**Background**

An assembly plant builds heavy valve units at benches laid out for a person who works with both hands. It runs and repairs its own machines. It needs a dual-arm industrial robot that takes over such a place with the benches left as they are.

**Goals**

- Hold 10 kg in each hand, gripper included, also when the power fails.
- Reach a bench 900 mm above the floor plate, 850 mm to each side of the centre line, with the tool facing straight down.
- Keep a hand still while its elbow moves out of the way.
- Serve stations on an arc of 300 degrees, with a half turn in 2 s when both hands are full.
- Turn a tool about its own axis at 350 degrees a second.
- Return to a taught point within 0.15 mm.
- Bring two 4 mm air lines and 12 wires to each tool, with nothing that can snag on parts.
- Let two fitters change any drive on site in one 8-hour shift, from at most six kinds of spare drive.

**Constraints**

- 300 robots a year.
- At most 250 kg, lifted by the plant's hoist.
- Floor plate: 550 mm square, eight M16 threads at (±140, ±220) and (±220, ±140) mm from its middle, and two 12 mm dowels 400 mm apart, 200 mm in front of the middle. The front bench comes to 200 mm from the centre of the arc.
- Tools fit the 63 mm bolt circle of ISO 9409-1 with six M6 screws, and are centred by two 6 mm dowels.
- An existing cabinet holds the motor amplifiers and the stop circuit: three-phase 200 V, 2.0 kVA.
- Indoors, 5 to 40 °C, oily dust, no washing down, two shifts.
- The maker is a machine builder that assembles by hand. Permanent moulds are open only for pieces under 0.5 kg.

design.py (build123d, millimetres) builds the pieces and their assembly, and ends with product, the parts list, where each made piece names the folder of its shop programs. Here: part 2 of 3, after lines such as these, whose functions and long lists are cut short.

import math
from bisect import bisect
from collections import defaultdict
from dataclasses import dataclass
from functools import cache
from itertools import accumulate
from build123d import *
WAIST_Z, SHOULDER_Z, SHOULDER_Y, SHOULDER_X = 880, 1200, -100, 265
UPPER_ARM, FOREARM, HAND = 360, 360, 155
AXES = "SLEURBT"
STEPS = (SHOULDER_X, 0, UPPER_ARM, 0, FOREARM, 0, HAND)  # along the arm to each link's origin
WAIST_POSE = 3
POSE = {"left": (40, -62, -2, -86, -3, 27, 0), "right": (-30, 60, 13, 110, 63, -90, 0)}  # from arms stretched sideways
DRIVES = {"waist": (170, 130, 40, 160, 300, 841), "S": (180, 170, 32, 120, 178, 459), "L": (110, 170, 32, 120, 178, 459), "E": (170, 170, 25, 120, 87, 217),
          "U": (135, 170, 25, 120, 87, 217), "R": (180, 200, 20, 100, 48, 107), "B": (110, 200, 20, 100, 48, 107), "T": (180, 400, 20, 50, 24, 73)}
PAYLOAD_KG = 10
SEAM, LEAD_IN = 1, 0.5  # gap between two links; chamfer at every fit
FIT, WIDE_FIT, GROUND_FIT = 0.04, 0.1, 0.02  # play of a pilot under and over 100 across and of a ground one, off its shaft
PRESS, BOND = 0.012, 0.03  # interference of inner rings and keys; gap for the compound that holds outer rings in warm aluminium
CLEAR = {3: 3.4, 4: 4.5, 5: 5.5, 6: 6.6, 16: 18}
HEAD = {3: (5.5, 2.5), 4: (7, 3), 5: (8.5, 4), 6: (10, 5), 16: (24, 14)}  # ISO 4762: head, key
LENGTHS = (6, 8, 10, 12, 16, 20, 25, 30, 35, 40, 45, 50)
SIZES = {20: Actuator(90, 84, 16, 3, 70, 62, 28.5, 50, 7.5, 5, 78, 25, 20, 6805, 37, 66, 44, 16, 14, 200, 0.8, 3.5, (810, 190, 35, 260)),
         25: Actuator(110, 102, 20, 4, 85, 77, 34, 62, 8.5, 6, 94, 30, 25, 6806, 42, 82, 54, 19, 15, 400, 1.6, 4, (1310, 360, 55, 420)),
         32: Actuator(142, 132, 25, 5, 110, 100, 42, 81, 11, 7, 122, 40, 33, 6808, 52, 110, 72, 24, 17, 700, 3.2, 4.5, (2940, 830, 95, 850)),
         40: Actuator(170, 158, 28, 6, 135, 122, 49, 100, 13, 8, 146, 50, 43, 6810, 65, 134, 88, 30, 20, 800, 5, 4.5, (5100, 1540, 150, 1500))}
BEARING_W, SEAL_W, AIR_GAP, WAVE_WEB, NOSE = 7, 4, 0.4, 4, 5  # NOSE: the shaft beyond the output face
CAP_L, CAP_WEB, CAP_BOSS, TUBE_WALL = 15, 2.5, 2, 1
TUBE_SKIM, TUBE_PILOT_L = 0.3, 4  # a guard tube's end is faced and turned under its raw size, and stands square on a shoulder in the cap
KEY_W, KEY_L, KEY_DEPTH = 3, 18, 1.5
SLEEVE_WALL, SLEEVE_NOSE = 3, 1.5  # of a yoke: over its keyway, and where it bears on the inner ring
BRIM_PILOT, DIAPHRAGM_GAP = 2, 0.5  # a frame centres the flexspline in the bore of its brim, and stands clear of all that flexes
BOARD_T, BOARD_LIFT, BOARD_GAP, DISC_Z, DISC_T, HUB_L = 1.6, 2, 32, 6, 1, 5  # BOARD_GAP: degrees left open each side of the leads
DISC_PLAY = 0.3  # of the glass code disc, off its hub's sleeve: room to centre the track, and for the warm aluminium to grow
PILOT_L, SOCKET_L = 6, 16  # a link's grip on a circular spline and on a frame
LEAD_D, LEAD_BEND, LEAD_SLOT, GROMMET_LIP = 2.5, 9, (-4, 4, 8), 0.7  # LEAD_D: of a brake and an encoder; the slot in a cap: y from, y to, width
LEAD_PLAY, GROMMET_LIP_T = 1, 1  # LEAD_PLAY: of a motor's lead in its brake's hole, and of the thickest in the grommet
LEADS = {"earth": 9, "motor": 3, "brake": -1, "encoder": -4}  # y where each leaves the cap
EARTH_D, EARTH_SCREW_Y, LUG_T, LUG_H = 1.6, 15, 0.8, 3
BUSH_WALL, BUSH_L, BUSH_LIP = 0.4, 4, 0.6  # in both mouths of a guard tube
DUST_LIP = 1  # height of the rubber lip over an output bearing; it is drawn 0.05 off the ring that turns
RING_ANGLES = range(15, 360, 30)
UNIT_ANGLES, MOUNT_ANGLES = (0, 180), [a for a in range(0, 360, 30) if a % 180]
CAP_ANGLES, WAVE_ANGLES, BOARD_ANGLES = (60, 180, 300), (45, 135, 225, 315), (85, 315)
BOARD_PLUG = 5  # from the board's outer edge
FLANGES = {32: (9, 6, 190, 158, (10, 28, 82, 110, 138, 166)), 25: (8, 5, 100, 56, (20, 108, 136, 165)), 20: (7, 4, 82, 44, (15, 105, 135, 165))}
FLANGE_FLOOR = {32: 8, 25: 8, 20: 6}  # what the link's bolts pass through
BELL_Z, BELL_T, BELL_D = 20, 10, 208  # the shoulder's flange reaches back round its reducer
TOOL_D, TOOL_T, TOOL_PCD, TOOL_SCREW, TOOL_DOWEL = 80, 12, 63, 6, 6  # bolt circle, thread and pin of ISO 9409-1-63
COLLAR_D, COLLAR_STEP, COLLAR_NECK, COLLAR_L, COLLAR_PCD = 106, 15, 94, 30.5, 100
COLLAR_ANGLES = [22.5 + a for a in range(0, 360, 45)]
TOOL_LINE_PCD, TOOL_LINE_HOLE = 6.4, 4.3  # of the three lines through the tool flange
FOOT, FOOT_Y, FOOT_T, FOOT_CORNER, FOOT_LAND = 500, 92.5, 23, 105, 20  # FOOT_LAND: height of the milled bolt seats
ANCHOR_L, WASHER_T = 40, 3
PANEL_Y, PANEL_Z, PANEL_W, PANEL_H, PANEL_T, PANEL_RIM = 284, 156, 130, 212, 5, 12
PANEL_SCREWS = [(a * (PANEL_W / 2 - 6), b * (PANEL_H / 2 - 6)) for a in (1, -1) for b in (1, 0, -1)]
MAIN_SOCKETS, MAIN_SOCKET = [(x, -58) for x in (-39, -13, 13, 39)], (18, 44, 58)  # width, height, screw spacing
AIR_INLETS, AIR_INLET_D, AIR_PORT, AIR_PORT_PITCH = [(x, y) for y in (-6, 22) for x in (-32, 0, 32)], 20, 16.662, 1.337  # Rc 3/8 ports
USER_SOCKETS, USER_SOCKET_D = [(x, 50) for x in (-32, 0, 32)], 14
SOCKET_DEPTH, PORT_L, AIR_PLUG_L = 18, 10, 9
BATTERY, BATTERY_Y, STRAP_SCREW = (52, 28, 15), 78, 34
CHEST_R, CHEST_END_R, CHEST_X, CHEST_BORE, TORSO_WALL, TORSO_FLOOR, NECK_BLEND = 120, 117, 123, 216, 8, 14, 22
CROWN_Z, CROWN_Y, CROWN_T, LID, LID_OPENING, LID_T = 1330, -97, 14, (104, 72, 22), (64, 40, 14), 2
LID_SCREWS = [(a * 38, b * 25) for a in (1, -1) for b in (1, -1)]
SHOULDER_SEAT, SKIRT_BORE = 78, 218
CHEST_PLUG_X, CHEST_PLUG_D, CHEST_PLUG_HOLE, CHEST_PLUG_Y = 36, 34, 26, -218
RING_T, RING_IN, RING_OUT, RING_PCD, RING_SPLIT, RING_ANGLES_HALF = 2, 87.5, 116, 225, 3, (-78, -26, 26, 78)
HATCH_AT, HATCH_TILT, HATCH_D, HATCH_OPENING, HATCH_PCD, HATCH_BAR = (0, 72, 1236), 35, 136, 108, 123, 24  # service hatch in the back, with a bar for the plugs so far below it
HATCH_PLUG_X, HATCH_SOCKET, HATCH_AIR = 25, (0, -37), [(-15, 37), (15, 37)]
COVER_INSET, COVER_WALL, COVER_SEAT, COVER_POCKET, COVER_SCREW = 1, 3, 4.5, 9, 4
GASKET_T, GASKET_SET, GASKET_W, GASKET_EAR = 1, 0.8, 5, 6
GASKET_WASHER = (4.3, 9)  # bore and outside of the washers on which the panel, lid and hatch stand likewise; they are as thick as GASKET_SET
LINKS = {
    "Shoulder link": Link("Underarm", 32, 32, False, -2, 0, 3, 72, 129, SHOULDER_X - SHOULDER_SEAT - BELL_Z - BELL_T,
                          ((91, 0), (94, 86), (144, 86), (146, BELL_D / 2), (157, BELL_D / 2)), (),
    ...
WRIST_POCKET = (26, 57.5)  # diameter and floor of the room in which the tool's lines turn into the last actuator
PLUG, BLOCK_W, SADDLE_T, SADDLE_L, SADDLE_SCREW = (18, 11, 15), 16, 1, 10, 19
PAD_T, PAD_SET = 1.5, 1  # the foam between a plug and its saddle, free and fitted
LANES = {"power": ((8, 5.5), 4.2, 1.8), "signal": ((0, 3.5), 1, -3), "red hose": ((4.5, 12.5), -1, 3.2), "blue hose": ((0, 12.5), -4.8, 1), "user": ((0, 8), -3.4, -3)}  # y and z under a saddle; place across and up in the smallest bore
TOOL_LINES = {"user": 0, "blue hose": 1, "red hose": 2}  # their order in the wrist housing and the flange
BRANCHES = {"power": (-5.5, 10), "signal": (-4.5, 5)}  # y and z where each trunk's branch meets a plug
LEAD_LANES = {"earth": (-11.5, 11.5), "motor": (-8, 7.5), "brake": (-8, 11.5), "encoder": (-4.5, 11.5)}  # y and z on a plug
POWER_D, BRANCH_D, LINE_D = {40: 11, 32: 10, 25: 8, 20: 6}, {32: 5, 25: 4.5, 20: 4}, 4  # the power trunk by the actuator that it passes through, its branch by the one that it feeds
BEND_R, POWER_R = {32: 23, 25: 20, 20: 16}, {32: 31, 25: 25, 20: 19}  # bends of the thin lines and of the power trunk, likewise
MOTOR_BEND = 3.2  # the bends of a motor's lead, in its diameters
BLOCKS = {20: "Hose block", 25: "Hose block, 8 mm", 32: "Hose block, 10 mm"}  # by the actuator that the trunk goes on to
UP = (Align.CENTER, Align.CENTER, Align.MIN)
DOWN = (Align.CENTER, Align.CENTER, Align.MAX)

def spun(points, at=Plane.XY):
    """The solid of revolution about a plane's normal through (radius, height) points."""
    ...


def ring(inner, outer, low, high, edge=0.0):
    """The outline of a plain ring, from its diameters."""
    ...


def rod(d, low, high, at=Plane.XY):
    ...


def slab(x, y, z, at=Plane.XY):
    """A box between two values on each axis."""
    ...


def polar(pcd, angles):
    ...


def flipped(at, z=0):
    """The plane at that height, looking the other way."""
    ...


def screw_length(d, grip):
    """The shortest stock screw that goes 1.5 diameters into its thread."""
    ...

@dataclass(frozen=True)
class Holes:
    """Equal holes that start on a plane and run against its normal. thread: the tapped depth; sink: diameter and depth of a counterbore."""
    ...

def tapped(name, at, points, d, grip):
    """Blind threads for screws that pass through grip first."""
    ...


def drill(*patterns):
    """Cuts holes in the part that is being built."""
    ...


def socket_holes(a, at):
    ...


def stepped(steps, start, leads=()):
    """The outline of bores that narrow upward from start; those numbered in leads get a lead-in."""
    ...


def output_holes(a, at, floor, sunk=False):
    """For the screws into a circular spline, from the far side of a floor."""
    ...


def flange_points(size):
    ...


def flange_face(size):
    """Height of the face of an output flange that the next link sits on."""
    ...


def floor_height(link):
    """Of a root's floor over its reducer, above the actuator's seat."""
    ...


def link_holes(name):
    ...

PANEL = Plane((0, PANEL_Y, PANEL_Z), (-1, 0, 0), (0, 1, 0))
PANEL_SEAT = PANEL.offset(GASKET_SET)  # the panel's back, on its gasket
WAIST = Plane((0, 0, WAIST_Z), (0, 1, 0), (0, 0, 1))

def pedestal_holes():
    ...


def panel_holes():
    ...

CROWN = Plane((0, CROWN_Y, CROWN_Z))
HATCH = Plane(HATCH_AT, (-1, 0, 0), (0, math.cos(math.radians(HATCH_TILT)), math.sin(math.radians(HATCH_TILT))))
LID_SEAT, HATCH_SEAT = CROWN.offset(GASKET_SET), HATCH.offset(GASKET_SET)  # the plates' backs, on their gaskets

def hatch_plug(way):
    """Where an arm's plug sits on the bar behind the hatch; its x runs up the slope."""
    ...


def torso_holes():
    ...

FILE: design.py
def make_service_hatch():
    with BuildPart() as hatch:
        with BuildSketch():
            Circle(HATCH_D / 2)
            with PolarLocations(HATCH_PCD / 2, 6):
                Circle(CLEAR[4] / 2, mode=Mode.SUBTRACT)
            with Locations(*HATCH_AIR):
                Circle(AIR_INLET_D / 2 + 0.2, mode=Mode.SUBTRACT)
            with Locations(HATCH_SOCKET):
                Circle(USER_SOCKET_D / 2 + 0.2, mode=Mode.SUBTRACT)
        extrude(amount=LID_T)
    return hatch.part


# Each plate's gasket: outline, opening, screws. The lid's also covers the threads for the eyebolts.
PLATE_GASKETS = {"Panel gasket": ((PANEL_W, PANEL_H, 6), (PANEL_W - 2 * PANEL_RIM, PANEL_H - 2 * PANEL_RIM, 5), PANEL_SCREWS),
                 "Lid gasket": (LID, LID_OPENING, LID_SCREWS),
                 "Hatch gasket": ((HATCH_D / 2,), (HATCH_OPENING / 2,), polar(HATCH_PCD, range(0, 360, 60)))}


def make_plate_gasket(name):
    """Its holes grip the washers round the screws."""
    *outlines, spots = PLATE_GASKETS[name]
    with BuildPart() as gasket:
        with BuildSketch():
            for outline, mode in zip(outlines, (Mode.ADD, Mode.SUBTRACT)):
                (RectangleRounded if len(outline) == 3 else Circle)(*outline, mode=mode)
            with Locations(*spots):
                Circle(GASKET_WASHER[1] / 2 - 0.1, mode=Mode.SUBTRACT)
        extrude(amount=GASKET_T)
    return gasket.part


# ---------------------------------------------------------------- an actuator's made pieces
def turned(outline, *patterns):
    with BuildPart() as part:
        add(spun(outline))
        drill(*patterns)
    return part.part


def pilot_r(d):
    return (d - (FIT if d < 100 else WIDE_FIT)) / 2


def frame_outline(a):
    seat, hub, body_r, stator, spigot, flange = (a.bearing_d + BOND) / 2, a.bearing_d / 2 + 3.5, pilot_r(a.frame_d), a.stator_d / 2, (a.out_d - FIT) / 2, (a.d - FIT) / 2
    return [(seat - 2, 0), (stator - 2, 0), (stator - 2, -1), (stator, -1), (stator, a.frame_z, LEAD_IN), (body_r, a.frame_z, LEAD_IN), (body_r, 0), (flange, 0, LEAD_IN), (flange, a.flange, LEAD_IN),
            (spigot, a.flange), (spigot, a.flange + BRIM_PILOT, LEAD_IN), (hub, a.flange + BRIM_PILOT), (hub, a.hub_z, LEAD_IN), (seat, a.hub_z, LEAD_IN), (seat, a.seat_z), (seat - 2, a.seat_z)]


def cap_grip(a):
    return a.frame_z - a.cap_z


def frame_holes(a):
    top = Plane.XY.offset(a.flange)
    return [Holes("MOUNTING HOLES", top, polar(a.ring_pcd, MOUNT_ANGLES), CLEAR[a.screw], a.flange + 0.5), Holes("REDUCER SCREWS", top, polar(a.ring_pcd, UNIT_ANGLES), a.screw, a.flange + 0.5, a.flange + 0.5),
            tapped("CAP SCREWS", flipped(Plane.XY, a.frame_z), polar(a.cap_pcd, CAP_ANGLES), 3, cap_grip(a))]


def make_frame(size):
    return turned(frame_outline(SIZES[size]), *frame_holes(SIZES[size]))


def shaft_journals(a):
    """Diameter and ends of the seat of the bearings and of the nose; a seal runs on each, so both are hardened and ground."""
    return (a.shaft + PRESS, a.seat_z - 1, a.hub_z), (a.shaft - GROUND_FIT, a.wave_z, a.top + NOSE)


def shaft_outline(a, stock=0):
    r, slip, bore, end = a.shaft / 2, (a.shaft - FIT) / 2, a.bore / 2, a.top + NOSE
    seat, nose = (d / 2 + stock for d, *_ in shaft_journals(a))
    return [(bore, a.hub_end, 0.3), (slip, a.hub_end, LEAD_IN), (slip, a.seat_z - 1), (seat, a.seat_z - 0.5), (seat, a.hub_z), (r + 1.75, a.hub_z), (r + 1.75, a.hub_z + 1), (r + 7, a.hub_z + 1, 0.3), (r + 7, a.wave_z, 0.3),
            (nose, a.wave_z), (nose, end, LEAD_IN + stock), (bore, end, 0.3)]


def shaft_holes(a):
    return [Holes("WAVE GENERATOR SCREWS", Plane.XY.offset(a.wave_z), polar(a.wave_pcd, WAVE_ANGLES), 3, WAVE_WEB + 0.5, WAVE_WEB + 0.5)]


def key_seat(a):
    """The plane of the keyseat's floor."""
    return Plane((a.shaft / 2 - KEY_DEPTH, 0, a.key_z), (0, 0, 1), (1, 0, 0))


def make_shaft(size):
    a = SIZES[size]
    with BuildPart() as shaft:
        add(spun(shaft_outline(a)))
        with BuildSketch(key_seat(a)):
            SlotOverall(KEY_L, KEY_W - PRESS)
        extrude(amount=KEY_W, mode=Mode.SUBTRACT)
        drill(*shaft_holes(a))
    return shaft.part


def yoke_outline(a):
    r, rim = a.shaft / 2, (a.magnet_d - FIT) / 2
    return [(r, a.rotor_z, LEAD_IN), (rim, a.rotor_z, LEAD_IN), (rim, -3), (rim + 1.5, -3), (rim + 1.5, -1.5, 0.3), (r + SLEEVE_WALL, -1.5), (r + SLEEVE_WALL, a.seat_z - 1, 0.3),
            (r + SLEEVE_NOSE, a.seat_z - 1), (r + SLEEVE_NOSE, a.seat_z, 0.3), (r, a.seat_z, 0.3)]


def keyway_to(a):
    return a.shaft / 2 + KEY_W - KEY_DEPTH + 0.1


def make_yoke(size):
    a = SIZES[size]
    with BuildPart() as yoke:
        add(spun(yoke_outline(a)))
        add(slab((0, keyway_to(a)), (-KEY_W / 2, KEY_W / 2), (a.rotor_z - 1, a.seat_z + 1)), mode=Mode.SUBTRACT)
    return yoke.part


def hub_outline(a):
    r, back, front = a.shaft / 2, a.hub_end + HUB_L, a.rotor_z - 8
    return [(r, a.hub_end, LEAD_IN), (r + 4.5, a.hub_end, 0.3), (r + 4.5, back), (r + 2 - DISC_PLAY / 2, back), (r + 2 - DISC_PLAY / 2, front, 0.3), (r, front, LEAD_IN)]


def hub_holes(a):
    return [Holes("SET SCREW", Plane((a.shaft / 2 + 4.5, 0, a.hub_end + HUB_L / 2), (0, 1, 0), (1, 0, 0)), [(0, 0)], 3, 7, 7)]


def make_encoder_hub(size):
    return turned(hub_outline(SIZES[size]), *hub_holes(SIZES[size]))


def cap_outline(a):
    outer, inner, tube, web, end = a.frame_d / 2 - 0.2, a.stator_d / 2, (a.tube_d + FIT) / 2, a.cap_z + CAP_WEB, a.cap_z - CAP_BOSS
    seat = tube - TUBE_SKIM / 2
    return [(tube - TUBE_WALL, end, LEAD_IN), (tube + 3, end, LEAD_IN), (tube + 3, a.cap_z), (outer, a.cap_z, 0.3), (outer, a.brake_z, 0.3), (inner, a.brake_z, LEAD_IN), (inner, web), (seat, web, LEAD_IN), (seat, end + 1), (tube - TUBE_WALL, end + 1)]


def cap_holes(a):
    return [Holes("CAP SCREWS", flipped(Plane.XY, a.cap_z), polar(a.cap_pcd, CAP_ANGLES), CLEAR[3], CAP_L + 0.5)]


def earth_hole(a):
    return tapped("EARTH SCREW", flipped(Plane.XY, a.cap_z), [(a.earth_x, -EARTH_SCREW_Y)], 3, LUG_T)


def lead_slot(a):
    """The middle of the slot for the leads, on the cap's back."""
    return Plane((a.lead_r, sum(LEAD_SLOT[:2]) / 2, a.cap_z))


def make_cap(size):
    a, (start, end, width) = SIZES[size], LEAD_SLOT
    with BuildPart() as cap:
        add(spun(cap_outline(a)))
        with BuildSketch(lead_slot(a).offset(-1)):
            SlotCenterToCenter(end - start, width, rotation=90)
        extrude(amount=CAP_WEB + 2, mode=Mode.SUBTRACT)
        drill(*cap_holes(a), earth_hole(a))
    return cap.part


def tube_ends(a):
    return a.cap_z - CAP_BOSS + 1, a.top + NOSE


def tube_outline(a):
    (start, end), r, pilot = tube_ends(a), a.tube_d / 2, (a.tube_d - TUBE_SKIM) / 2
    return [(r - TUBE_WALL, start), (pilot, start, 0.3), (pilot, start + TUBE_PILOT_L), (r, start + TUBE_PILOT_L), (r, end), (r - TUBE_WALL, end)]


def make_guard_tube(size):
    return turned(tube_outline(SIZES[size]))


def make_encoder_board(size):
    a = SIZES[size]
    with BuildPart() as board:
        with BuildSketch():
            Circle(a.board_out)
            Circle(a.board_in, mode=Mode.SUBTRACT)
            Polygon((0, 0), *polar(4 * a.board_out, (-BOARD_GAP, BOARD_GAP)), align=None, mode=Mode.SUBTRACT)
            with Locations(*polar(a.board_pcd, BOARD_ANGLES)):
                Circle(1.6, mode=Mode.SUBTRACT)
        extrude(amount=BOARD_T)
    return board.part


def output_flange_outline(size):
    a, (web, _, _, spigot, _) = SIZES[size], FLANGES[size]
    face, seal = a.top + web, a.top + SEAL_W
    centre = [(a.out_d / 2, a.top), (a.bearing_d / 2, a.top, LEAD_IN), (a.bearing_d / 2, seal), (a.shaft / 2 + 1, seal)][::-1]
    if size == 32:
        bell, wall, step = pilot_r(spigot), a.d / 2 + 2, a.top - PILOT_L
        return [*centre, (a.out_d / 2, step - 5, LEAD_IN), (wall, step - 5), (wall, BELL_Z, LEAD_IN), (BELL_D / 2, BELL_Z, LEAD_IN), (BELL_D / 2, BELL_Z + BELL_T, LEAD_IN), (bell, BELL_Z + BELL_T), (bell, BELL_Z + BELL_T + 6),
                (bell - 1, BELL_Z + BELL_T + 7), (bell - 1, step + 0.5, 1), (a.out_d / 2 + 6, step + 0.5), (a.out_d / 2 + 6, face, 1), (a.shaft / 2 + 1, face, LEAD_IN)]
    return [*centre, (a.out_d / 2, a.top - PILOT_L, LEAD_IN), (a.d / 2, a.top - PILOT_L, LEAD_IN), (a.d / 2, face, LEAD_IN), ((spigot - FIT) / 2, face), ((spigot - FIT) / 2, face + 3, LEAD_IN), (a.shaft / 2 + 1, face + 3, LEAD_IN)]


def output_flange_holes(size):
    a, (web, d, *_) = SIZES[size], FLANGES[size]
    through = (BELL_T if size == 32 else web + PILOT_L) + 0.5
    return [output_holes(a, Plane.XY, a.top + web, sunk=True), Holes("LINK BOLTS", Plane.XY.offset(flange_face(size)), flange_points(size), d, through, through)]


def make_output_flange(size):
    return turned(output_flange_outline(size), *output_flange_holes(size))


# ---------------------------------------------------------------- wrist collar and tool flange
TOOL_Z = HAND - LINKS["Wrist housing"].face  # the tool face, above the last actuator's seat


def collar_outline():
    a = SIZES[20]
    lip = a.flange + a.ring_h + 5
    return [(a.d / 2, 0, LEAD_IN), (COLLAR_D / 2, 0, LEAD_IN), (COLLAR_D / 2, COLLAR_STEP, 0.3), (COLLAR_NECK / 2, COLLAR_STEP), (COLLAR_NECK / 2, lip), (COLLAR_NECK / 2 - 3, COLLAR_L), (a.out_d / 2 + 0.5, COLLAR_L, 0.3), (a.out_d / 2 + 0.5, lip - 1), (a.d / 2, lip - 1)]


def collar_holes():
    return [Holes("COLLAR SCREWS", flipped(Plane.XY), polar(COLLAR_PCD, COLLAR_ANGLES), CLEAR[3], COLLAR_STEP + 0.5)]


def make_wrist_collar():
    return turned(collar_outline(), *collar_holes())


def tool_flange_outline():
    a, back = SIZES[20], TOOL_Z - TOOL_T
    return [(a.out_d / 2, back, LEAD_IN), (TOOL_D / 2, back, LEAD_IN), (TOOL_D / 2, TOOL_Z, 1), (0, TOOL_Z), (0, a.top + NOSE + 1), (a.shaft / 2 + 1, a.top + NOSE + 1),
            (a.shaft / 2 + 1, a.top + SEAL_W), (a.bearing_d / 2, a.top + SEAL_W), (a.bearing_d / 2, a.top, LEAD_IN), (a.out_d / 2, a.top)]


def tool_flange_holes():
    a, face = SIZES[20], Plane.XY.offset(TOOL_Z)
    through = TOOL_Z - a.top + 0.5
    return [output_holes(a, Plane.XY, TOOL_Z, sunk=True), Holes("TOOL SCREWS", face, polar(TOOL_PCD, range(30, 360, 60)), TOOL_SCREW, through, through), Holes("TOOL DOWELS", face, polar(TOOL_PCD, (0, 180)), TOOL_DOWEL, through, reamed=True),
            Holes("TOOL LINES", face, polar(TOOL_LINE_PCD, (0, 120, 240)), TOOL_LINE_HOLE, through)]


def make_tool_flange():
    with BuildPart() as flange:
        add(turned(tool_flange_outline(), *tool_flange_holes()))
        chamfer(flange.edges().filter_by(GeomType.CIRCLE).filter_by(lambda e: abs(e.radius - TOOL_LINE_HOLE / 2) < 1e-3), 0.3)  # spares the lines
    return flange.part


# ---------------------------------------------------------------- straps
STRAPS = {"Harness saddle": (PLUG[1] + BLOCK_W, PLUG[2], SADDLE_L, SADDLE_SCREW), "Battery strap": (BATTERY[0], BATTERY[2], 16, STRAP_SCREW)}  # inside width and height, length, screws
STRAP_BEND, STRAP_FOOT = 1, 4.5


def make_strap(name):
    width, height, length, screw = STRAPS[name]
    side, top, tip, t = width / 2, height + SADDLE_T, screw + STRAP_FOOT, SADDLE_T
    half = [(tip, 0), (tip, t), (side + t, t), (side + t, top), (-side - t, top), (-side - t, t), (-tip, t), (-tip, 0), (-side, 0), (-side, height), (side, height), (side, 0)]
    with BuildPart() as strap:
        with BuildSketch(Plane.YZ) as hat:
            with BuildLine():
                Polyline(half, close=True)
            make_face()
            for corners, radius in ((((side + t, t), (side, height)), STRAP_BEND), (((side + t, top), (side, 0)), STRAP_BEND + t)):
                fillet(hat.vertices().filter_by(lambda v: (round(abs(v.X), 3), round(v.Y, 3)) in corners), radius)
        extrude(amount=length / 2, both=True)
        with Locations((0, screw, 0), (0, -screw, 0)):
            Cylinder(CLEAR[3] / 2, t, align=UP, mode=Mode.SUBTRACT)
    return strap.part


# ---------------------------------------------------------------- bought pieces
def make_screw(d, length):
    head, key = HEAD[d]
    with BuildPart() as screw:
        add(spun([(0, -length), (d / 2, -length, 0.12 * d), (d / 2, 0), (head / 2, 0), (head / 2, d, 0.08 * d), (0, d)]))
        with BuildSketch(Plane.XY.offset(d)):
            RegularPolygon(key / 2, 6, major_radius=False)
        extrude(amount=-0.55 * d, mode=Mode.SUBTRACT)
    return screw.part


def make_set_screw(d, length):
    with BuildPart() as screw:
        add(spun([(0, -length), (d / 2, -length, 0.12 * d), (d / 2, 0), (0, 0)]))
        with BuildSketch():
            RegularPolygon(d / 4, 6, major_radius=False)
        extrude(amount=-0.4 * length, mode=Mode.SUBTRACT)
    return screw.part


def make_washer():
    return turned(ring(17, 30, 0, WASHER_T))


def make_gasket_washer():
    return turned(ring(*GASKET_WASHER, 0, GASKET_SET))


def make_bearing_ring(size, outer):
    a = SIZES[size]
    step = a.shaft + 3.8
    return turned(ring(step + 0.1, a.bearing_d, 0, BEARING_W, 0.3) if outer else ring(a.shaft, step, 0, BEARING_W, 0.3))


def make_oil_seal(size):
    a = SIZES[size]
    lip, case = a.shaft / 2 - 0.1, a.bearing_d / 2 + 0.1
    return turned([(case - 2, 0), (case, 0, LEAD_IN), (case, SEAL_W, LEAD_IN), (case - 2, SEAL_W), (case - 2, 1.5), (lip + 2, 1.5), (lip + 1, SEAL_W - 0.5), (lip, SEAL_W - 1), (lip, SEAL_W - 1.5), (lip + 1.2, 0.5), (case - 2, 0.5)])


def make_lead_grommet():
    start, end, width = LEAD_SLOT
    lip, opening, back, front = width + 2 * GROMMET_LIP, SIZES[40].lead_d + LEAD_PLAY, -GROMMET_LIP_T, CAP_WEB + GROMMET_LIP_T
    with BuildPart() as grommet:
        for across, low, high, mode in ((lip, back, 0, Mode.ADD), (width, 0, CAP_WEB, Mode.ADD), (lip, CAP_WEB, front, Mode.ADD), (opening, back, front, Mode.SUBTRACT)):
            with BuildSketch(Plane.XY.offset(low)):
                SlotCenterToCenter(end - start, across, rotation=90)
            extrude(amount=high - low, mode=mode)
    return grommet.part


def make_edge_bush(size):
    a = SIZES[size]
    outer = a.tube_d / 2 - TUBE_WALL - FIT / 2
    return turned([(outer - BUSH_WALL, -BUSH_L), (outer, -BUSH_L), (outer, 0), (a.tube_d / 2, 0), (a.tube_d / 2, BUSH_LIP), (outer - BUSH_WALL, BUSH_LIP, LEAD_IN)])


def make_earth_lug():
    barrel = EARTH_SCREW_Y - LEADS["earth"]
    with BuildPart() as lug:
        with BuildSketch():
            Circle(HEAD[3][0] / 2)
            SlotCenterPoint((0, barrel / 2), (0, barrel), EARTH_D + 1.6)
            Circle(CLEAR[3] / 2, mode=Mode.SUBTRACT)
        extrude(amount=LUG_T)
        with Locations((0, barrel)):
            Cylinder(EARTH_D / 2 + 0.6, LUG_H, align=UP)
    return lug.part


def make_key():
    with BuildPart() as key:
        with BuildSketch():
            SlotOverall(KEY_L, KEY_W)
        extrude(amount=KEY_W)
    return key.part


def make_stator(size):
    """The lamination stack, with potted end turns on both sides."""
    a = SIZES[size]
    outer, inner = (a.stator_d - FIT) / 2, a.gap_d / 2
    return turned([(inner + 1, a.rotor_z), (outer, a.rotor_z, 1), (outer, -1, LEAD_IN), (inner + 1, -1), (inner + 1, -3), (inner, -3), (inner, a.rotor_z + 1), (inner + 1, a.rotor_z + 1)])


def make_magnets(size):
    a = SIZES[size]
    return turned(ring(a.magnet_d, a.gap_d - 2 * AIR_GAP, a.rotor_z + 0.5, -3, 0.3))


def board_seat(a):
    """The encoder board's underside; its parts look toward the disc."""
    return flipped(Plane.XY, a.brake_z - BOARD_LIFT)


def board_holes(a):
    return tapped("BOARD SCREWS", board_seat(a), polar(a.board_pcd, BOARD_ANGLES), 3, BOARD_T)


def make_brake(size):
    """Field core with its coil and springs, armature, spacers and end plate."""
    a = SIZES[size]
    z, bore, pilot = a.rotor_z - 1, a.shaft / 2 + 5, (a.stator_d - FIT) / 2
    with BuildPart() as brake:
        add(spun([(bore, a.brake_z), (pilot - 0.6, a.brake_z), (pilot - 0.6, a.brake_z - 1), (pilot, a.brake_z - 1, 0.3), (pilot, a.brake_z), (a.frame_d / 2 - 0.2, a.brake_z), (a.frame_d / 2 - 0.2, a.frame_z), (pilot, a.frame_z), (pilot, z - 6, LEAD_IN),
                  (bore + 2, z - 6), (bore + 2, z - 5.7), (pilot - 1, z - 5.7), (pilot - 1, z - 3.5), (bore + 1, z - 3.5), (bore + 1, z - 6), (bore, z - 6)]))
        add(spun(ring(2 * bore + 2, a.stator_d - 2, z - 1.5, z)))
        with Locations(*polar(a.stator_d - 7, CAP_ANGLES)):
            add(rod(4, z - 3.5, z - 1.5))
        with Locations(*board_holes(a).places()):
            Cylinder(3, BOARD_LIFT, align=DOWN)
        drill(board_holes(a), Holes("CAP SCREWS", Plane.XY.offset(a.frame_z), polar(a.cap_pcd, CAP_ANGLES), CLEAR[3], a.brake_l), Holes("MOTOR LEAD", Plane.XY.offset(z), [(a.lead_r, LEADS["motor"])], a.lead_d + LEAD_PLAY, a.brake_l + 1))
    return brake.part


def make_brake_disc(size):
    a = SIZES[size]
    z, r, rim = a.rotor_z, a.shaft / 2, a.lead_r - (a.lead_d + LEAD_PLAY) / 2 - 0.75
    with BuildPart() as disc:
        add(spun([(r, z - 8, 0.3), (r + 4, z - 8), (r + 4, z - 4.45), (rim, z - 4.45), (rim, z - 2.55), (r + 4, z - 2.55), (r + 4, z), (r, z, 0.3)]))
        add(slab((0, keyway_to(a)), (-KEY_W / 2, KEY_W / 2), (z - 9, z + 1)), mode=Mode.SUBTRACT)
    return disc.part


def make_encoder_disc(size):
    a = SIZES[size]
    return turned(ring(a.shaft + 4, a.disc_d, a.hub_end + HUB_L, a.hub_end + HUB_L + DISC_T, 0.25))


def roller_race(a):
    """Radius, height and half diagonal of the crossed rollers."""
    return a.out_d / 2, a.flange + a.ring_h / 2 + 2, a.ring_h / 5

def make_flexspline(size):
    """The hat-shaped flexspline, with the outer ring, rollers and dust lip of the output bearing on its brim."""
    a = SIZES[size]
    (r, z, roller), wall, brim, top = roller_race(a), a.flex_d / 2, a.flange + 3, a.flange + a.ring_h
    diaphragm = a.flange + BRIM_PILOT + DIAPHRAGM_GAP
    outline = [(wall, diaphragm), (r, diaphragm), (r, a.flange, LEAD_IN), (a.d / 2 - 0.05, a.flange, 0.3), (a.d / 2 - 0.05, top, 0.3), (r + 0.03, top), (r + 0.03, top - DUST_LIP), (r + 0.3, top - DUST_LIP), (r + 0.3, z + roller), (r - roller, z), (r + 0.3, z - roller), (r + 0.3, brim), (wall + 0.8, brim), (wall + 0.8, a.top - 1.5), (wall, a.top - 1.5)]
    return turned(outline, Holes("RING SCREWS", Plane.XY.offset(top), polar(a.ring_pcd, range(0, 360, 30)), CLEAR[a.screw], a.ring_h + 1))


def spline_holes(a):
    return Holes("OUTPUT SCREWS", Plane.XY.offset(a.top), polar(a.out_pcd, RING_ANGLES), a.screw, 3.2 * a.screw, 3.2 * a.screw)


def make_circular_spline(size):
    """The circular spline, which is also the output bearing's inner ring."""
    a = SIZES[size]
    (r, z, roller), bore, outer = roller_race(a), a.flex_d / 2 + 0.85, (a.out_d - FIT) / 2
    return turned([(bore + 1, a.flange + 4), (outer, a.flange + 4), (outer, z - roller + 0.2), (r - roller - 0.06, z), (outer, z + roller - 0.2), (outer, a.top, LEAD_IN), (bore, a.top), (bore, a.wave_z), (bore + 1, a.wave_z - 1)], spline_holes(a))


def make_wave_generator(size):
    a = SIZES[size]
    r, plug, outer, top, web = a.shaft / 2, a.shaft / 2 + 7, a.flex_d / 2 - 0.05, a.top - 1.5, a.wave_z + WAVE_WEB
    return turned([(r, a.wave_z, LEAD_IN), (outer, a.wave_z, 0.3), (outer, top, 0.3), (outer - 1, top), (outer - 1, top - 1), (outer - 3.5, top - 1), (outer - 3.5, top), (plug, top), (plug, web), (r, web)],
                  Holes("PLUG SCREWS", Plane.XY.offset(web), polar(a.wave_pcd, WAVE_ANGLES), CLEAR[3], WAVE_WEB + 1))


def under_saddle(low, high, height):
    """A block between two values of y, with a rib on either side of the saddle."""
    length = PLUG[0]
    with BuildPart() as block:
        add(slab((-length / 2, length / 2), (low, high), (0, height)))
        chamfer(block.edges().filter_by(Axis.X).group_by(Axis.Z)[-1], 1)
        for x in (-SADDLE_L / 2 - 1.6, SADDLE_L / 2 + 0.1):
            add(slab((x, x + 1.5), (low + 2, high - 2), (height, PLUG[2] + SADDLE_T)))
    return block.part


def make_harness_plug():
    side = (PLUG[1] + BLOCK_W) / 2
    return under_saddle(-side, PLUG[1] - side, PLUG[2] - PAD_SET)


def make_plug_pad():
    side = (PLUG[1] + BLOCK_W) / 2
    with BuildPart() as pad:
        with Locations((0, PLUG[1] / 2 - side, PLUG[2] - PAD_SET)):
            Box(SADDLE_L - 1, PLUG[1] - 3, PAD_T, align=UP)
    return pad.part


def make_hose_block(size):
    side = (PLUG[1] + BLOCK_W) / 2
    with BuildPart() as block:
        add(under_saddle(side - BLOCK_W, side, PLUG[2] + 0.3))
        for lane, (spot, *_) in LANES.items():
            add(rod((POWER_D[size] if lane == "power" else LINE_D) + 0.1, -20, 20, Plane((0, *spot), (0, 1, 0), (1, 0, 0))), mode=Mode.SUBTRACT)
    return block.part


def make_main_socket():
    width, height, spacing = MAIN_SOCKET
    with BuildPart() as socket:
        for w, h, low, high in ((width, height, -SOCKET_DEPTH, 0), (width + 6, spacing + 8, 0, 4), (width + 4, height + 4, 4, 20)):
            with BuildSketch(Plane.XY.offset(low)):
                RectangleRounded(w, h, 2.5)
            extrude(amount=high - low)
        add(slab((-width / 2 + 1, width / 2 - 1), (-height / 2 + 1, height / 2 - 1), (9, 21)), mode=Mode.SUBTRACT)
        drill(Holes("SCREWS", Plane.XY.offset(4), [(0, spacing / 2), (0, -spacing / 2)], CLEAR[3], 5))
    return socket.part


def make_user_socket():
    r = USER_SOCKET_D / 2
    with BuildPart() as socket:
        add(spun([(0, -SOCKET_DEPTH), (r / 2, -SOCKET_DEPTH), (r / 2, -11), (r, -11, LEAD_IN), (r, 0), (r - 1.5, 0), (r - 1.5, 11, LEAD_IN), (r / 2, 11), (r / 2, 6), (0, 6)]))
        with BuildSketch():
            RegularPolygon(8.5, 6, major_radius=False)
        extrude(amount=5)
    return socket.part


def make_air_inlet():
    r = AIR_INLET_D / 2
    with BuildPart() as inlet:
        add(spun([(0, -SOCKET_DEPTH), (r / 2, -SOCKET_DEPTH), (r / 2, -11), (r, -11, LEAD_IN), (r, 0), (0, 0)]))
        with BuildSketch():
            RegularPolygon(11.5, 6, major_radius=False)
        extrude(amount=PORT_L)
        add(spun(stepped([(LINE_D, -11), (LINE_D - 1.5, 0), (AIR_PORT, PORT_L)], -SOCKET_DEPTH)), mode=Mode.SUBTRACT)
    return inlet.part


def make_lock_nut(d, hexagon):
    with BuildPart() as nut:
        with BuildSketch():
            RegularPolygon(hexagon / 2, 6, major_radius=False)
            Circle(d / 2, mode=Mode.SUBTRACT)
        extrude(amount=4)
    return nut.part


def make_battery():
    width, height, thick = BATTERY
    with BuildPart() as pack:
        Box(height, width, thick, align=UP)
        chamfer(pack.edges().filter_by(Axis.X).group_by(Axis.Z)[-1], 1.5)
        for x in (-10.1, 8.1):
            add(slab((x, x + 2), (-20, 20), (thick, thick + SADDLE_T)))
    return pack.part


def make_chest_plug():
    stem = CHEST_PLUG_HOLE / 2 + 0.2
    return turned([(0, 1), (stem - 2, 1), (stem - 2, -9), (stem, -9, LEAD_IN), (stem, 0), (CHEST_PLUG_D / 2, 0), (CHEST_PLUG_D / 2, 3.5, 1), (0, 3.5)])


def make_earth_stud():
    with BuildPart() as stud:
        add(spun([(0, -15), (5, -15, 1), (5, 0), (14, 0), (14, 4, 1), (9, 4), (9, 13), (5, 16), (5, 20), (7, 21), (7, 26, 2), (0, 26)]))
        with BuildSketch(Plane.XY.offset(4)):
            RegularPolygon(9.5, 6, major_radius=False)
        extrude(amount=8)
    return stud.part


# ---------------------------------------------------------------- places and order of assembly
BASE = Pos(0, 0, ANCHOR_L - WASHER_T - FOOT_LAND)  # the foot is bolted on a steel plate of the site, as deep as its bolts reach
TORSO = BASE * Rot(0, 0, WAIST_POSE)
places, bodies, joins, order, joints, couples, drives, cables, tools = defaultdict(list), defaultdict(list), [], [], [], [], [], [], []
rooted = {}  # each axis: its actuator's place
LOCKED = ", thread lock"  # on the screws that spin with a motor


def frames(side):
    """The frame of the arm's root and of its seven links: x runs out along the arm, bend axes lie along z."""
    chain = [TORSO * Pos(0, SHOULDER_Y, SHOULDER_Z) * Rot(0, 0, 0 if side == "left" else 180)]
    for k, (angle, step) in enumerate(zip(POSE[side], STEPS)):
        chain.append(chain[-1] * Pos(step, 0, 0) * (Rot(0, 0, angle) if k % 2 else Rot(angle, 0, 0)))
    return chain


def point(place, *at):
    return [round(v, 4) for v in (place * Pos(*at)).position]


def way(place, *along):
    return [round(v, 6) for v in ((place * Pos(*along)).position - place.position)]


def put(piece, place, body):
    places[piece].append(place)
    bodies[body].append(f"{piece}-{len(places[piece])}")
    return bodies[body][-1]


def step(steps, copies, place, side=1, travel=120):
    """The copies come along their place's z, from that side."""
    steps.append({"put": copies, "from": way(place, 0, 0, side), "travel": travel})


def fit(steps, piece, place, body, side=1, travel=120):
    step(steps, [copy := put(piece, place, body)], place, side, travel)
    return copy


def screws(steps, d, length, spots, body, travel=120, lock=""):
    step(steps, copies := [put(f"Screw M{d}x{length}{lock}", spot, body) for spot in spots], spots[0], 1, travel)
    return copies


def fasten(steps, holes, place, grip, body, travel=120):
    """Screws through grip into tapped holes."""
    return screws(steps, holes.d, screw_length(holes.d, grip), [place * spot for spot in holes.places(grip)], body, travel)


def build_actuator(axis, name, place, turn, fixed, moving):
    """Builds an actuator aside and screws it into its socket; turn is the place of its output."""
    span, speed, size, ratio, rated, peak = DRIVES[axis]
    a, rotor, steps, gear = SIZES[size], name + " rotor", [], f"{size} i{ratio}"
    frame = put(f"Frame {size}", place, fixed)
    steps.append({"put": [frame]})
    rear, front = ([put(f"Bearing {part} ring {size}", place * Pos(0, 0, z), body) for part, body in (("outer", fixed), ("inner", rotor))] for z in (a.seat_z, a.hub_z - BEARING_W))
    step(steps, rear, place)
    joins.append([fit(steps, f"Oil seal {size}", place * Pos(0, 0, a.seat_z + BEARING_W), fixed), frame, "press"])
    # The front bearing is pressed up to the shaft's collar aside, with a sleeve on its inner ring.
    shaft_steps = [{"put": [shaft := put(f"Hollow shaft {size}", place, rotor)]}]
    step(shaft_steps, front, place, -1)
    steps.append({"group": name + " shaft", "steps": shaft_steps})
    # A tube anvil backs the rear inner ring through the frame's bore; the ram stops when the front outer ring, which slides in, is flush with the hub.
    step(steps, [f"@{name} shaft"], place, travel=160)
    for outer, inner in (rear, front):
        joins.extend([[outer, frame, "glue"], [inner, shaft, "press"]])
    key = put("Key", place * key_seat(a).location, rotor)
    steps.append({"put": [key], "path": [way(place, 4, 0, 0), way(place, 0, 0, -70)]})
    stator = fit(steps, f"Motor stator {size}", place, fixed, -1)
    yoke = fit(steps, f"Rotor yoke {size}", place, rotor, -1)
    magnets = fit(steps, f"Motor rotor magnets {size}", place, rotor, -1)
    step(steps, [put(f"Brake {size}", place, fixed), put(f"Brake disc {size}", place, rotor)], place, -1)
    fit(steps, f"Encoder board {size}", place * board_seat(a).location, fixed)
    fasten(steps, board_holes(a), place, BOARD_T, fixed)
    hub, disc = put(f"Encoder hub {size}", place, rotor), put(f"Encoder disc {size}", place, rotor)
    steps.append({"group": name + " encoder", "steps": [{"put": [hub]}, {"put": [disc], "from": way(place, 0, 0, 1), "travel": 40}]})
    step(steps, [f"@{name} encoder"], place, -1)
    fit(steps, "Set screw M3x4" + LOCKED, place * hub_holes(a)[0].places(-0.5 - FIT / 2)[0], rotor)
    cap = fit(steps, f"Rear cap {size}", place, fixed, -1)
    fasten(steps, frame_holes(a)[2], place, cap_grip(a), fixed)
    joins.append([fit(steps, "Lead grommet", place * lead_slot(a).location, fixed, -1, 20), cap, "snap"])
    fit(steps, "Earth lug", place * earth_hole(a).places()[0], fixed, travel=20)
    fasten(steps, earth_hole(a), place, LUG_T, fixed)
    wave, spline = put(f"Wave generator {gear}", place, rotor), put(f"Circular spline {gear}", turn, moving)
    step(steps, [put(f"Flexspline {gear}", place, fixed), spline, wave], place)
    screws(steps, 3, 2 * WAVE_WEB, [place * spot for spot in shaft_holes(a)[0].places(WAVE_WEB)], rotor, lock=LOCKED)
    screws(steps, a.screw, max(n for n in LENGTHS if n < a.ring_h + a.flange), [place * spot for spot in frame_holes(a)[1].places(a.ring_h)], fixed)
    tube = fit(steps, f"Guard tube {size}", place, fixed, travel=200)
    for mouth in (flipped(Plane.XY, a.cap_z - CAP_BOSS), Plane.XY.offset(tube_ends(a)[1])):
        joins.append([fit(steps, f"Edge bush {size}", place * mouth.location, fixed, travel=20), tube, "glue"])
    joins.extend([[key, shaft, "press"], [stator, frame, "glue"], [magnets, yoke, "glue"], [tube, cap, "glue"]])
    joins.append([disc, hub, "glue"])  # centred by its track, then bonded by its back to the hub's shoulder with elastic adhesive; its bore stays free
    joins.append([yoke, shaft, "glue"])  # retaining compound: the yoke locks the bearings against the shaft's collar, and holds the wave generator's thrust
    order.append({"group": name + " actuator", "steps": steps})
    step(order, [f"@{name} actuator"], place, travel=160)
    fasten(order, socket_holes(a, Plane.XY), place, a.flange + a.ring_h, fixed)
    # the joint is counted about the link's own axis; the rotor runs ratio + 1 turns to one of the circular spline
    sign = -1 if axis == "U" else 1
    now = WAIST_POSE if axis == "waist" else POSE[name.split()[0]][AXES.index(axis)]
    joints.append({"name": name, "type": "hinge", "on": fixed, "moves": moving, "at": point(place, *(0, 0, roller_race(a)[1])), "axis": way(place, 0, 0, sign), "range": [-span - now, span - now]})
    joints.append({"name": rotor, "type": "hinge", "on": fixed, "moves": rotor, "at": point(place, 0, 0, a.seat_z + BEARING_W), "axis": way(place, 0, 0, sign)})
    couples.append({"follows": rotor, "drive": name, "ratio": ratio + 1, "between": [wave, spline], "unit": True})
    drives.append({"joint": name, "by": [stator, magnets], "rated": rated, "peak": peak, "speed": speed, "brake": True})
    rooted[name] = place


def plugged(piece, place, body):
    """A piece and the steps that close its grease ports."""
    steps = [{"put": [copy := put(piece, place, body)]}]
    for key, holes in link_holes(piece).items() if piece in LINKS else ():
        if key.startswith("port"):
            fit(steps, "Grease plug", place * holes.places(-0.5)[0], body, travel=40)
    return copy, steps


def mount_output(piece, place, size, turn, floor, body, sunk=False):
    """Presses the seal into a piece, and screws that on a circular spline."""
    a, (copy, steps) = SIZES[size], plugged(piece, place, body)
    joins.append([fit(steps, f"Oil seal {size}", turn * Pos(0, 0, a.top + SEAL_W) * Rot(180, 0, 0), body, travel=150), copy, "press"])
    order.append({"group": copy + " sealed", "steps": steps})
    step(order, [f"@{copy} sealed"], turn, travel=160)
    return fasten(order, spline_holes(a), turn, floor - a.top - (a.screw + 0.3) * sunk, body)


def clamp_harness(place, size, body):
    joins.append([fit(order, "Harness plug", place, body, travel=60), fit(order, "Plug pad", place, body, travel=60), "glue"])
    fit(order, BLOCKS[size], place, body, travel=60)
    fit(order, "Harness saddle", place, body, travel=60)
    screws(order, 3, screw_length(3, SADDLE_T), [place * Pos(0, y, SADDLE_T) for y in (SADDLE_SCREW, -SADDLE_SCREW)], body, 60)


def bulkheads(steps, at, inlets, sockets, thickness, body):
    """Air inlets with their plugs and user sockets, each held in a plate by its nut."""
    for piece, points, z, side in (("Air inlet", inlets, thickness, 1), ("Air inlet nut", inlets, -4, -1), ("Air plug", inlets, thickness + AIR_PLUG_L + 3, 1), ("User socket", sockets, thickness, 1), ("User socket nut", sockets, -4, -1)):
        step(steps, [put(piece, at * Pos(x, y, z), body) for x, y in points], at, side)


def seat_gasket(name, at, body):
    """Lays a plate's gasket on its face, with the washers already pressed into it."""
    steps = [{"put": [copy := put(name, at * Pos(0, 0, GASKET_SET - GASKET_T), body)]}]
    for x, y in PLATE_GASKETS[name][-1]:
        joins.append([fit(steps, "Gasket washer", at * Pos(x, y), body, travel=20), copy, "press"])
    order.append({"group": copy + " with washers", "steps": steps})
    step(order, [f"@{copy} with washers"], at)


def build_body():
    panel, waist = BASE * PANEL_SEAT.location, SIZES[40]
    order.append({"put": [put("Pedestal", BASE, "base")]})
    holes = pedestal_holes()
    step(order, [put("Washer", BASE * spot, "base") for spot in holes["foot"].places()], BASE, travel=60)
    screws(order, 16, ANCHOR_L, [BASE * spot for spot in holes["foot"].places(WASHER_T)], "base", 100)
    fit(order, "Earth stud", BASE * holes["earth"].places()[0], "base", travel=60)
    build_actuator("waist", "waist", BASE * WAIST.location, TORSO * WAIST.location, "base", "torso")
    waist_screws = mount_output("Torso", TORSO, 40, TORSO * WAIST.location, waist.top + TORSO_FLOOR, "torso")
    order.pop()
    for copy, (x, y) in zip(waist_screws, spline_holes(waist).points):  # they go in through the left shoulder's bore
        order.append({"put": [copy], "path": [way(TORSO, 0, 0, 60), way(TORSO, y, -x - 40, 60), way(TORSO, 0, SHOULDER_Y + 40, SHOULDER_Z - WAIST_Z - waist.top - TORSO_FLOOR - 112), way(TORSO, 220, 0, 0)]})
    steps = [{"put": [put("Connector panel", panel, "base")]}]
    step(steps, [put("Main socket", panel * Pos(x, y, PANEL_T), "base") for x, y in MAIN_SOCKETS], panel)
    screws(steps, 3, 8, [panel * spot for spot in panel_holes().places(4)[:-2]], "base")
    bulkheads(steps, panel, AIR_INLETS, USER_SOCKETS, PANEL_T, "base")
    inside = panel * Pos(0, BATTERY_Y) * Rot(0, 180, 90)
    fit(steps, "Encoder battery", inside, "base")
    fit(steps, "Battery strap", inside, "base")
    screws(steps, 3, 6, [inside * Pos(0, y, SADDLE_T) for y in (STRAP_SCREW, -STRAP_SCREW)], "base")
    order.append({"group": "panel", "steps": steps})
    seat_gasket("Panel gasket", BASE * PANEL.location, "base")
    step(order, ["@panel"], panel)
    fasten(order, holes["panel"], BASE, PANEL_T + GASKET_SET, "base")


def link_place(side, k):
    return frames(side)[k + 1] * Rot(*list(LINKS.values())[k].turn)


def build_arm(side, chest):
    names, bodies_ = list(LINKS), ["torso"] + [f"{side} link {axis}" for axis in AXES]
    seat = TORSO * chest.offset(SHOULDER_SEAT).location
    for k, axis in enumerate(AXES):
        size, fixed, moving = DRIVES[axis][2], bodies_[k], bodies_[k + 1]
        a = SIZES[size]
        if axis == "T":
            turn = seat * Rot(0, 0, POSE[side][k])
            build_actuator(axis, f"{side} {axis}", seat, turn, fixed, moving)
            fit(order, "Wrist collar", seat, fixed)
            fasten(order, link_holes(names[-1])["collar"], link_place(side, k - 1), COLLAR_STEP, fixed)
            mount_output("Tool flange", turn, size, turn, TOOL_Z, moving, sunk=True)
            tools.append({"on": f"Tool flange-{len(tools) + 1}", "at": point(turn, 0, 0, TOOL_Z), "payload_kg": PAYLOAD_KG})
            break
        link, place = LINKS[names[k]], link_place(side, k)
        turn = place * (link.bend_at if link.root else link.twist_at).location
        build_actuator(axis, f"{side} {axis}", seat, turn, fixed, moving)
        if link.root:
            mount_output(names[k], place, size, turn, floor_height(link), moving, sunk=size == 20)
        else:
            web, d, *_ = FLANGES[size]
            mount_output(f"Output flange {size}", turn, size, turn, a.top + web, moving, sunk=True)
            copy, steps = plugged(names[k], place, moving)
            if link.ports:
                order.append({"group": copy + " plugged", "steps": steps})
            step(order, [f"@{copy} plugged" if link.ports else copy], turn)
            bolts = screws(order, d, screw_length(d, FLANGE_FLOOR[size] - 1), [turn * spot for spot in output_flange_holes(size)[1].places(FLANGE_FLOOR[size])], moving, 260)
            if size < 32:  # the first two lie in the well under the cover
                order[-1]["put"] = bolts[2:]
                order.append({"put": bolts[:2], "path": [way(turn, 0, 0, 22), way(turn, 60, 0, 0)]})
            else:
                ring_at = TORSO * chest.offset(CHEST_X).location
                for half in (90, 270):
                    order.append({"put": [put("Shoulder ring", ring_at * Rot(0, 0, half), fixed)], "from": way(ring_at * Rot(0, 0, half), 1, 0, 0), "travel": 250})
                fasten(order, torso_holes()[side + " ring"], TORSO, RING_T, fixed, 280)
        seat = place * (link.twist_at if link.root else link.bend_at).location
    for k, name in enumerate(names):
        link, place, body = LINKS[name], link_place(side, k), bodies_[k + 1]
        clamp_harness(place * Pos(link.plug_x, 0, link.rim), link.twist if link.root else link.bend, body)
        fit(order, link.cover + " gasket", place * Pos(0, 0, link.rim + GASKET_SET - GASKET_T), body, travel=60)
        fit(order, link.cover + " cover", place * Pos(0, 0, link.rim + GASKET_SET), body, travel=60)
        fasten(order, link_holes(name)["cover"], place, COVER_SEAT + GASKET_SET, body, 60)


def close_torso():
    holes, hatch = torso_holes(), TORSO * HATCH_SEAT.location
    for side in (1, -1):
        clamp_harness(TORSO * hatch_plug(side), DRIVES["S"][2], "torso")
    steps = [{"put": [put("Service hatch", hatch, "torso")]}]
    bulkheads(steps, hatch, HATCH_AIR, [HATCH_SOCKET], LID_T, "torso")
    order.append({"group": "hatch", "steps": steps})
    seat_gasket("Hatch gasket", TORSO * HATCH.location, "torso")
    step(order, ["@hatch"], hatch)
    fasten(order, holes["hatch"], TORSO, LID_T + GASKET_SET, "torso")
    seat_gasket("Lid gasket", TORSO * CROWN.location, "torso")
    fit(order, "Top lid", TORSO * LID_SEAT.location, "torso")
    fasten(order, holes["lid"], TORSO, LID_T + GASKET_SET, "torso")
    for spot in holes["plugs"].places():
        joins.append([fit(order, "Chest plug", TORSO * spot, "torso", travel=40), "Torso-1", "press"])


# ---------------------------------------------------------------- harness
FINISH = {"power": "black rubber", "signal": "grey rubber", "user": "black rubber", "red hose": "red plastic", "blue hose": "blue plastic", "earth": "green rubber", "motor": "orange rubber", "brake": "black rubber", "encoder": "grey rubber"}
X, Z, BACK = (1, 0, 0), (0, 0, 1), (-1, 0, 0)


def run(body, place, *points):
    """Points of a cable, each with its direction, on a body."""
    return [[body, point(place, *at), way(place, *Vector(along).normalized())] for at, along in points]


def reverse(points):
    return [[body, at, [-v for v in along]] for body, at, along in points[::-1]]


def cable(kind, d, *runs):
    cables.append({"d": d, "finish": FINISH[kind], "through": sum(runs, [])})


def in_bore(lane, size):
    """A line's place in a bore: across, and toward the outside of its bend."""
    _, across, up = LANES[lane]
    spread = (SIZES[size].tube_d / 2 - TUBE_WALL) / 8.5
    return across * min(spread, 1.4), up * min(spread, 1.4)


def bend_radius(lane, size):
    return (POWER_R if lane == "power" else BEND_R)[size]


def from_bend(link, lane, lane_y, lane_z):
    """From inside the bend joint's bore up to that place under the saddle."""
    (y, out), r, top = in_bore(lane, link.bend), bend_radius(lane, link.bend), link.rim + lane_z
    end, crown = link.plug_x - PLUG[0] / 2, min(top + link.arch, link.rim + PLUG[2] + SADDLE_T)
    if link.cover == "Wrist":  # the power trunk ends here, and comes up on its plug's side
        y, r = -y, end
    return [((-out, y, crown - r - 12), Z), ((-out, y, crown - r - out), Z), *[((r, y, crown), X)] * (end > r + 25), ((end, lane_y, top), X)]


def from_twist(link, lane, lane_y, lane_z):
    """From inside the twist joint's bore up through the well to that place under the saddle."""
    (y, out), r, top = in_bore(lane, link.twist), bend_radius(lane, link.twist), link.rim + lane_z
    end = link.plug_x + PLUG[0] / 2
    well = end + r + 2
    if link.cover == "Wrist":  # only the tool's three lines go on, side by side
        y, r, well, low = (TOOL_LINES.get(lane, 0) - 1) * 4.1, 3 * LINE_D, WRIST_POCKET[1] + LINE_D / 2 + 0.2, -3
        return [((well + r + 12, y, low), BACK), ((well + r, y, low), BACK), ((well, y, r + low), Z), ((well, (y + 3 * lane_y) / 4, top - r - 3), Z), ((end, lane_y, top), BACK)]
    x, midway = well - out, (y + lane_y) / 2
    return [((well + r + 12, y, -out), BACK), ((well + r, y, -out), BACK), ((x, midway, r), Z), ((x, midway, top - (x - end)), Z), ((end, lane_y, top), BACK)]


def actuator_lead(kind, name, size, body):
    """From the winding, the brake's coil or the encoder board out through the rear cap."""
    a, y, down = SIZES[size], LEADS[kind], (0, 0, -1)
    if kind == "earth":
        return run(body, rooted[name], ((a.earth_x, y, lead_exit(kind, a)), down))
    turn, r = math.radians(BOARD_GAP), a.board_out - BOARD_PLUG
    start = {"motor": ((a.lead_r, y, a.rotor_z), down), "brake": ((a.lead_r, y, a.brake_z), down),
             "encoder": ((r * math.cos(turn), -r * math.sin(turn), a.brake_z - BOARD_LIFT - BOARD_T - 1.4), (math.sin(turn), math.cos(turn), 0))}[kind]
    return run(body, rooted[name], start, ((a.lead_r, y, lead_exit(kind, a)), down))


def lead_d(kind, a):
    return {"earth": EARTH_D, "motor": a.lead_d}.get(kind, LEAD_D)


def lead_bend(kind, a):
    return {"earth": LEAD_BEND - LUG_H, "motor": MOTOR_BEND * a.lead_d}.get(kind, LEAD_BEND)


def lead_exit(kind, a):
    """The height from which a lead may bend: the lug's end, the grommet's inner lip or the cap's back."""
    return a.cap_z + {"earth": -LUG_H, "motor": CAP_WEB + GROMMET_LIP_T}.get(kind, 0)


def lead(kind, size, *runs):
    cable(kind, lead_d(kind, SIZES[size]), *runs)


def from_cap(link, kind):
    """From an actuator's cap to its link's plug."""
    a, y, (lane, lane_z) = SIZES[link.twist if link.root else link.bend], -LEADS[kind], LEAD_LANES[kind]
    r, bend, top = a.earth_x if kind == "earth" else a.lead_r, lead_bend(kind, a), link.rim + lane_z
    if link.root:
        turn = max(bend, LEAD_BEND)
        well = max(min(link.face + a.cap_z - turn, link.window[1] - 5), link.window[0] + lead_d(kind, a) / 2 + 0.1)
        level = [((well + bend, y, r), BACK)] * (link.face + lead_exit(kind, a) - well > bend + 1)
        over = [((well, y, top - turn - 2), Z), ((well - turn - 2, (y + lane) / 2, top), BACK)] * (link.cover != "Wrist")
        return [*level, ((well, y, r + bend), Z), *over, ((link.plug_x + PLUG[0] / 2, lane, top), BACK)]
    return [((r, y, top - bend - 4), Z), ((link.plug_x - PLUG[0] / 2, lane, top), X)]


def from_panel(x, y, bore_x, bore_y):
    """From a fitting in the panel up through the pedestal and the waist's bore."""
    a = SIZES[40]
    return run("base", BASE * PANEL_SEAT.location, ((x, y, PANEL_T - SOCKET_DEPTH), (0, 0, -1)), ((x, y, -60), (0, 0, -1))) + run(
        "base", BASE, ((-x * 0.8, 135, PANEL_Z + y + 90), (0, -0.4, 1)), ((bore_x, bore_y + 10, 600), Z), ((bore_x, bore_y, WAIST_Z + a.cap_z - 10), Z)) + run(
        "torso", TORSO, ((bore_x, bore_y, WAIST_Z + a.top + TORSO_FLOOR + 10), Z))


def trunk(kind, lengths, plugs):
    """Each length runs through one saddle's block and on to the next; the cores for a plug lie in it, and branch off ahead of that saddle. The last length ends on its plug."""
    start = []
    for axis, (d, points), plug in zip(AXES, lengths, plugs):
        cable(kind, d, start, points)
        if plug is not plugs[-1]:
            cable(kind, BRANCH_D[DRIVES[axis][2]] if kind == "power" else LEAD_D, start, points[:-1], plug)
        start = points[-1:]


def wire_arm(side, hand):
    """hand: 1 for the left arm, -1 for the right."""
    links, plug = list(LINKS.values()), TORSO * hatch_plug(hand)
    sources = {"power": MAIN_SOCKETS[::hand][0], "signal": MAIN_SOCKETS[::hand][1], "red hose": AIR_INLETS[:3][::hand][0], "blue hose": AIR_INLETS[3:][::hand][0], "user": USER_SOCKETS[::hand][0]}
    for lane, (spot, *_) in LANES.items():
        (across, out), r, lane_y, on_plug = in_bore(lane, 32), bend_radius(lane, 32), spot[0], BRANCHES.get(lane, spot)
        size = lambda k: POWER_D[DRIVES[AXES[k]][2]] if lane == "power" else LINE_D
        lengths = [(POWER_D[40] if lane == "power" else LINE_D, from_panel(*sources[lane], hand * (9 + out), across) + run("torso", TORSO, ((hand * HATCH_PLUG_X - lane_y, 52, 1130), (0, 0.25, 1))) + run("torso", plug, ((-PLUG[0] / 2, *spot), X)))]
        plugs = [run("torso", plug, ((-PLUG[0] / 2, *on_plug), X))]
        onward = run("torso", plug, ((PLUG[0] / 2, *spot), X)) + run(
            "torso", TORSO, ((hand * 18 - lane_y / 2, 0, SHOULDER_Z + 46), (0, -1, -0.5)), ((hand * (7.5 - out), SHOULDER_Y + r, SHOULDER_Z + across), (0, -1, 0)), ((hand * (7.5 + r), SHOULDER_Y - out, SHOULDER_Z + across), (hand, 0, 0)))
        for k, link in enumerate(links):
            body, place = f"{side} link {AXES[k]}", link_place(side, k)
            first, second = (from_bend, from_twist) if link.root else (from_twist, from_bend)
            lengths.append((size(k), onward + run(body, place, *first(link, lane, *(on_plug if link is links[-1] else spot)))))
            plugs.append(run(body, place, first(link, lane, *on_plug)[-1]))
            onward = reverse(run(body, place, *second(link, lane, *spot)))
        if lane in BRANCHES:
            trunk(lane, lengths, plugs)
        else:
            (x, y), = polar(TOOL_LINE_PCD, [120 * TOOL_LINES[lane]])
            flange = places["Tool flange"][hand < 0]
            cable(lane, LINE_D, *(points for _, points in lengths), onward, run(f"{side} link T", flange, ((x, y, TOOL_Z - 12), Z), ((x, y, TOOL_Z - 0.5), Z)))
    for kind in LEADS:
        top = SHOULDER_Z + SIZES[32].lead_r
        lead(kind, 32, actuator_lead(kind, f"{side} S", 32, "torso"), run("torso", TORSO, ((hand * 9, SHOULDER_Y + 15 - hand * LEADS[kind], top + LEADS[kind] / 2), (0, 1, 0)), ((hand * 18 - LEAD_LANES[kind][0] / 2, 0, top + 6), (0, 1, 0))),
              run("torso", plug, ((PLUG[0] / 2, *LEAD_LANES[kind]), BACK)))
        for k, link in enumerate(links):
            body, size = f"{side} link {AXES[k]}", DRIVES[AXES[k + 1]][2]
            lead(kind, size, actuator_lead(kind, f"{side} {AXES[k + 1]}", size, body), run(body, link_place(side, k), *from_cap(link, kind)))


def wire_body():
    hatch, panel, inward = TORSO * HATCH_SEAT.location, BASE * PANEL_SEAT.location, PANEL_T - SOCKET_DEPTH
    for kind, socket, aside in zip(LEADS, (0, 0, 3, 1), (5, 0, 0, 0)):
        x, y = MAIN_SOCKETS[socket][0] + aside, MAIN_SOCKETS[socket][1]
        lead(kind, 40, actuator_lead(kind, "waist", 40, "base"), run("base", BASE, ((-x, 125, PANEL_Z + y + 110), (0, 0.3, -1))), run("base", panel, ((x, y + 12, -60), Z), ((x, y + 12, inward), Z)))
    for kind, source, (x, y), spot in (("red hose", AIR_INLETS[1], HATCH_AIR[0], (0, 14)), ("blue hose", AIR_INLETS[4], HATCH_AIR[1], (0, -14)), ("user", USER_SOCKETS[1], HATCH_SOCKET, (0, 0))):
        cable(kind, LINE_D, from_panel(*source, *spot), run("torso", TORSO, ((-x, -y / 2 - 5, 1120), Z)), run("torso", hatch, ((x, y, -48), Z), ((x, y, LID_T - SOCKET_DEPTH), Z)))
    for x, y in MAIN_SOCKETS[1:3]:
        cable("encoder", LEAD_D, run("base", panel, ((x * 1.4, BATTERY_Y - 12, -BATTERY[2]), (0, 0, -1)), ((x * 1.3, 20, -45), (0, -1, 0)), ((x, y - 12, inward), Z)))


def copies(piece, shape):
    return [place * shape for place in places[piece]]
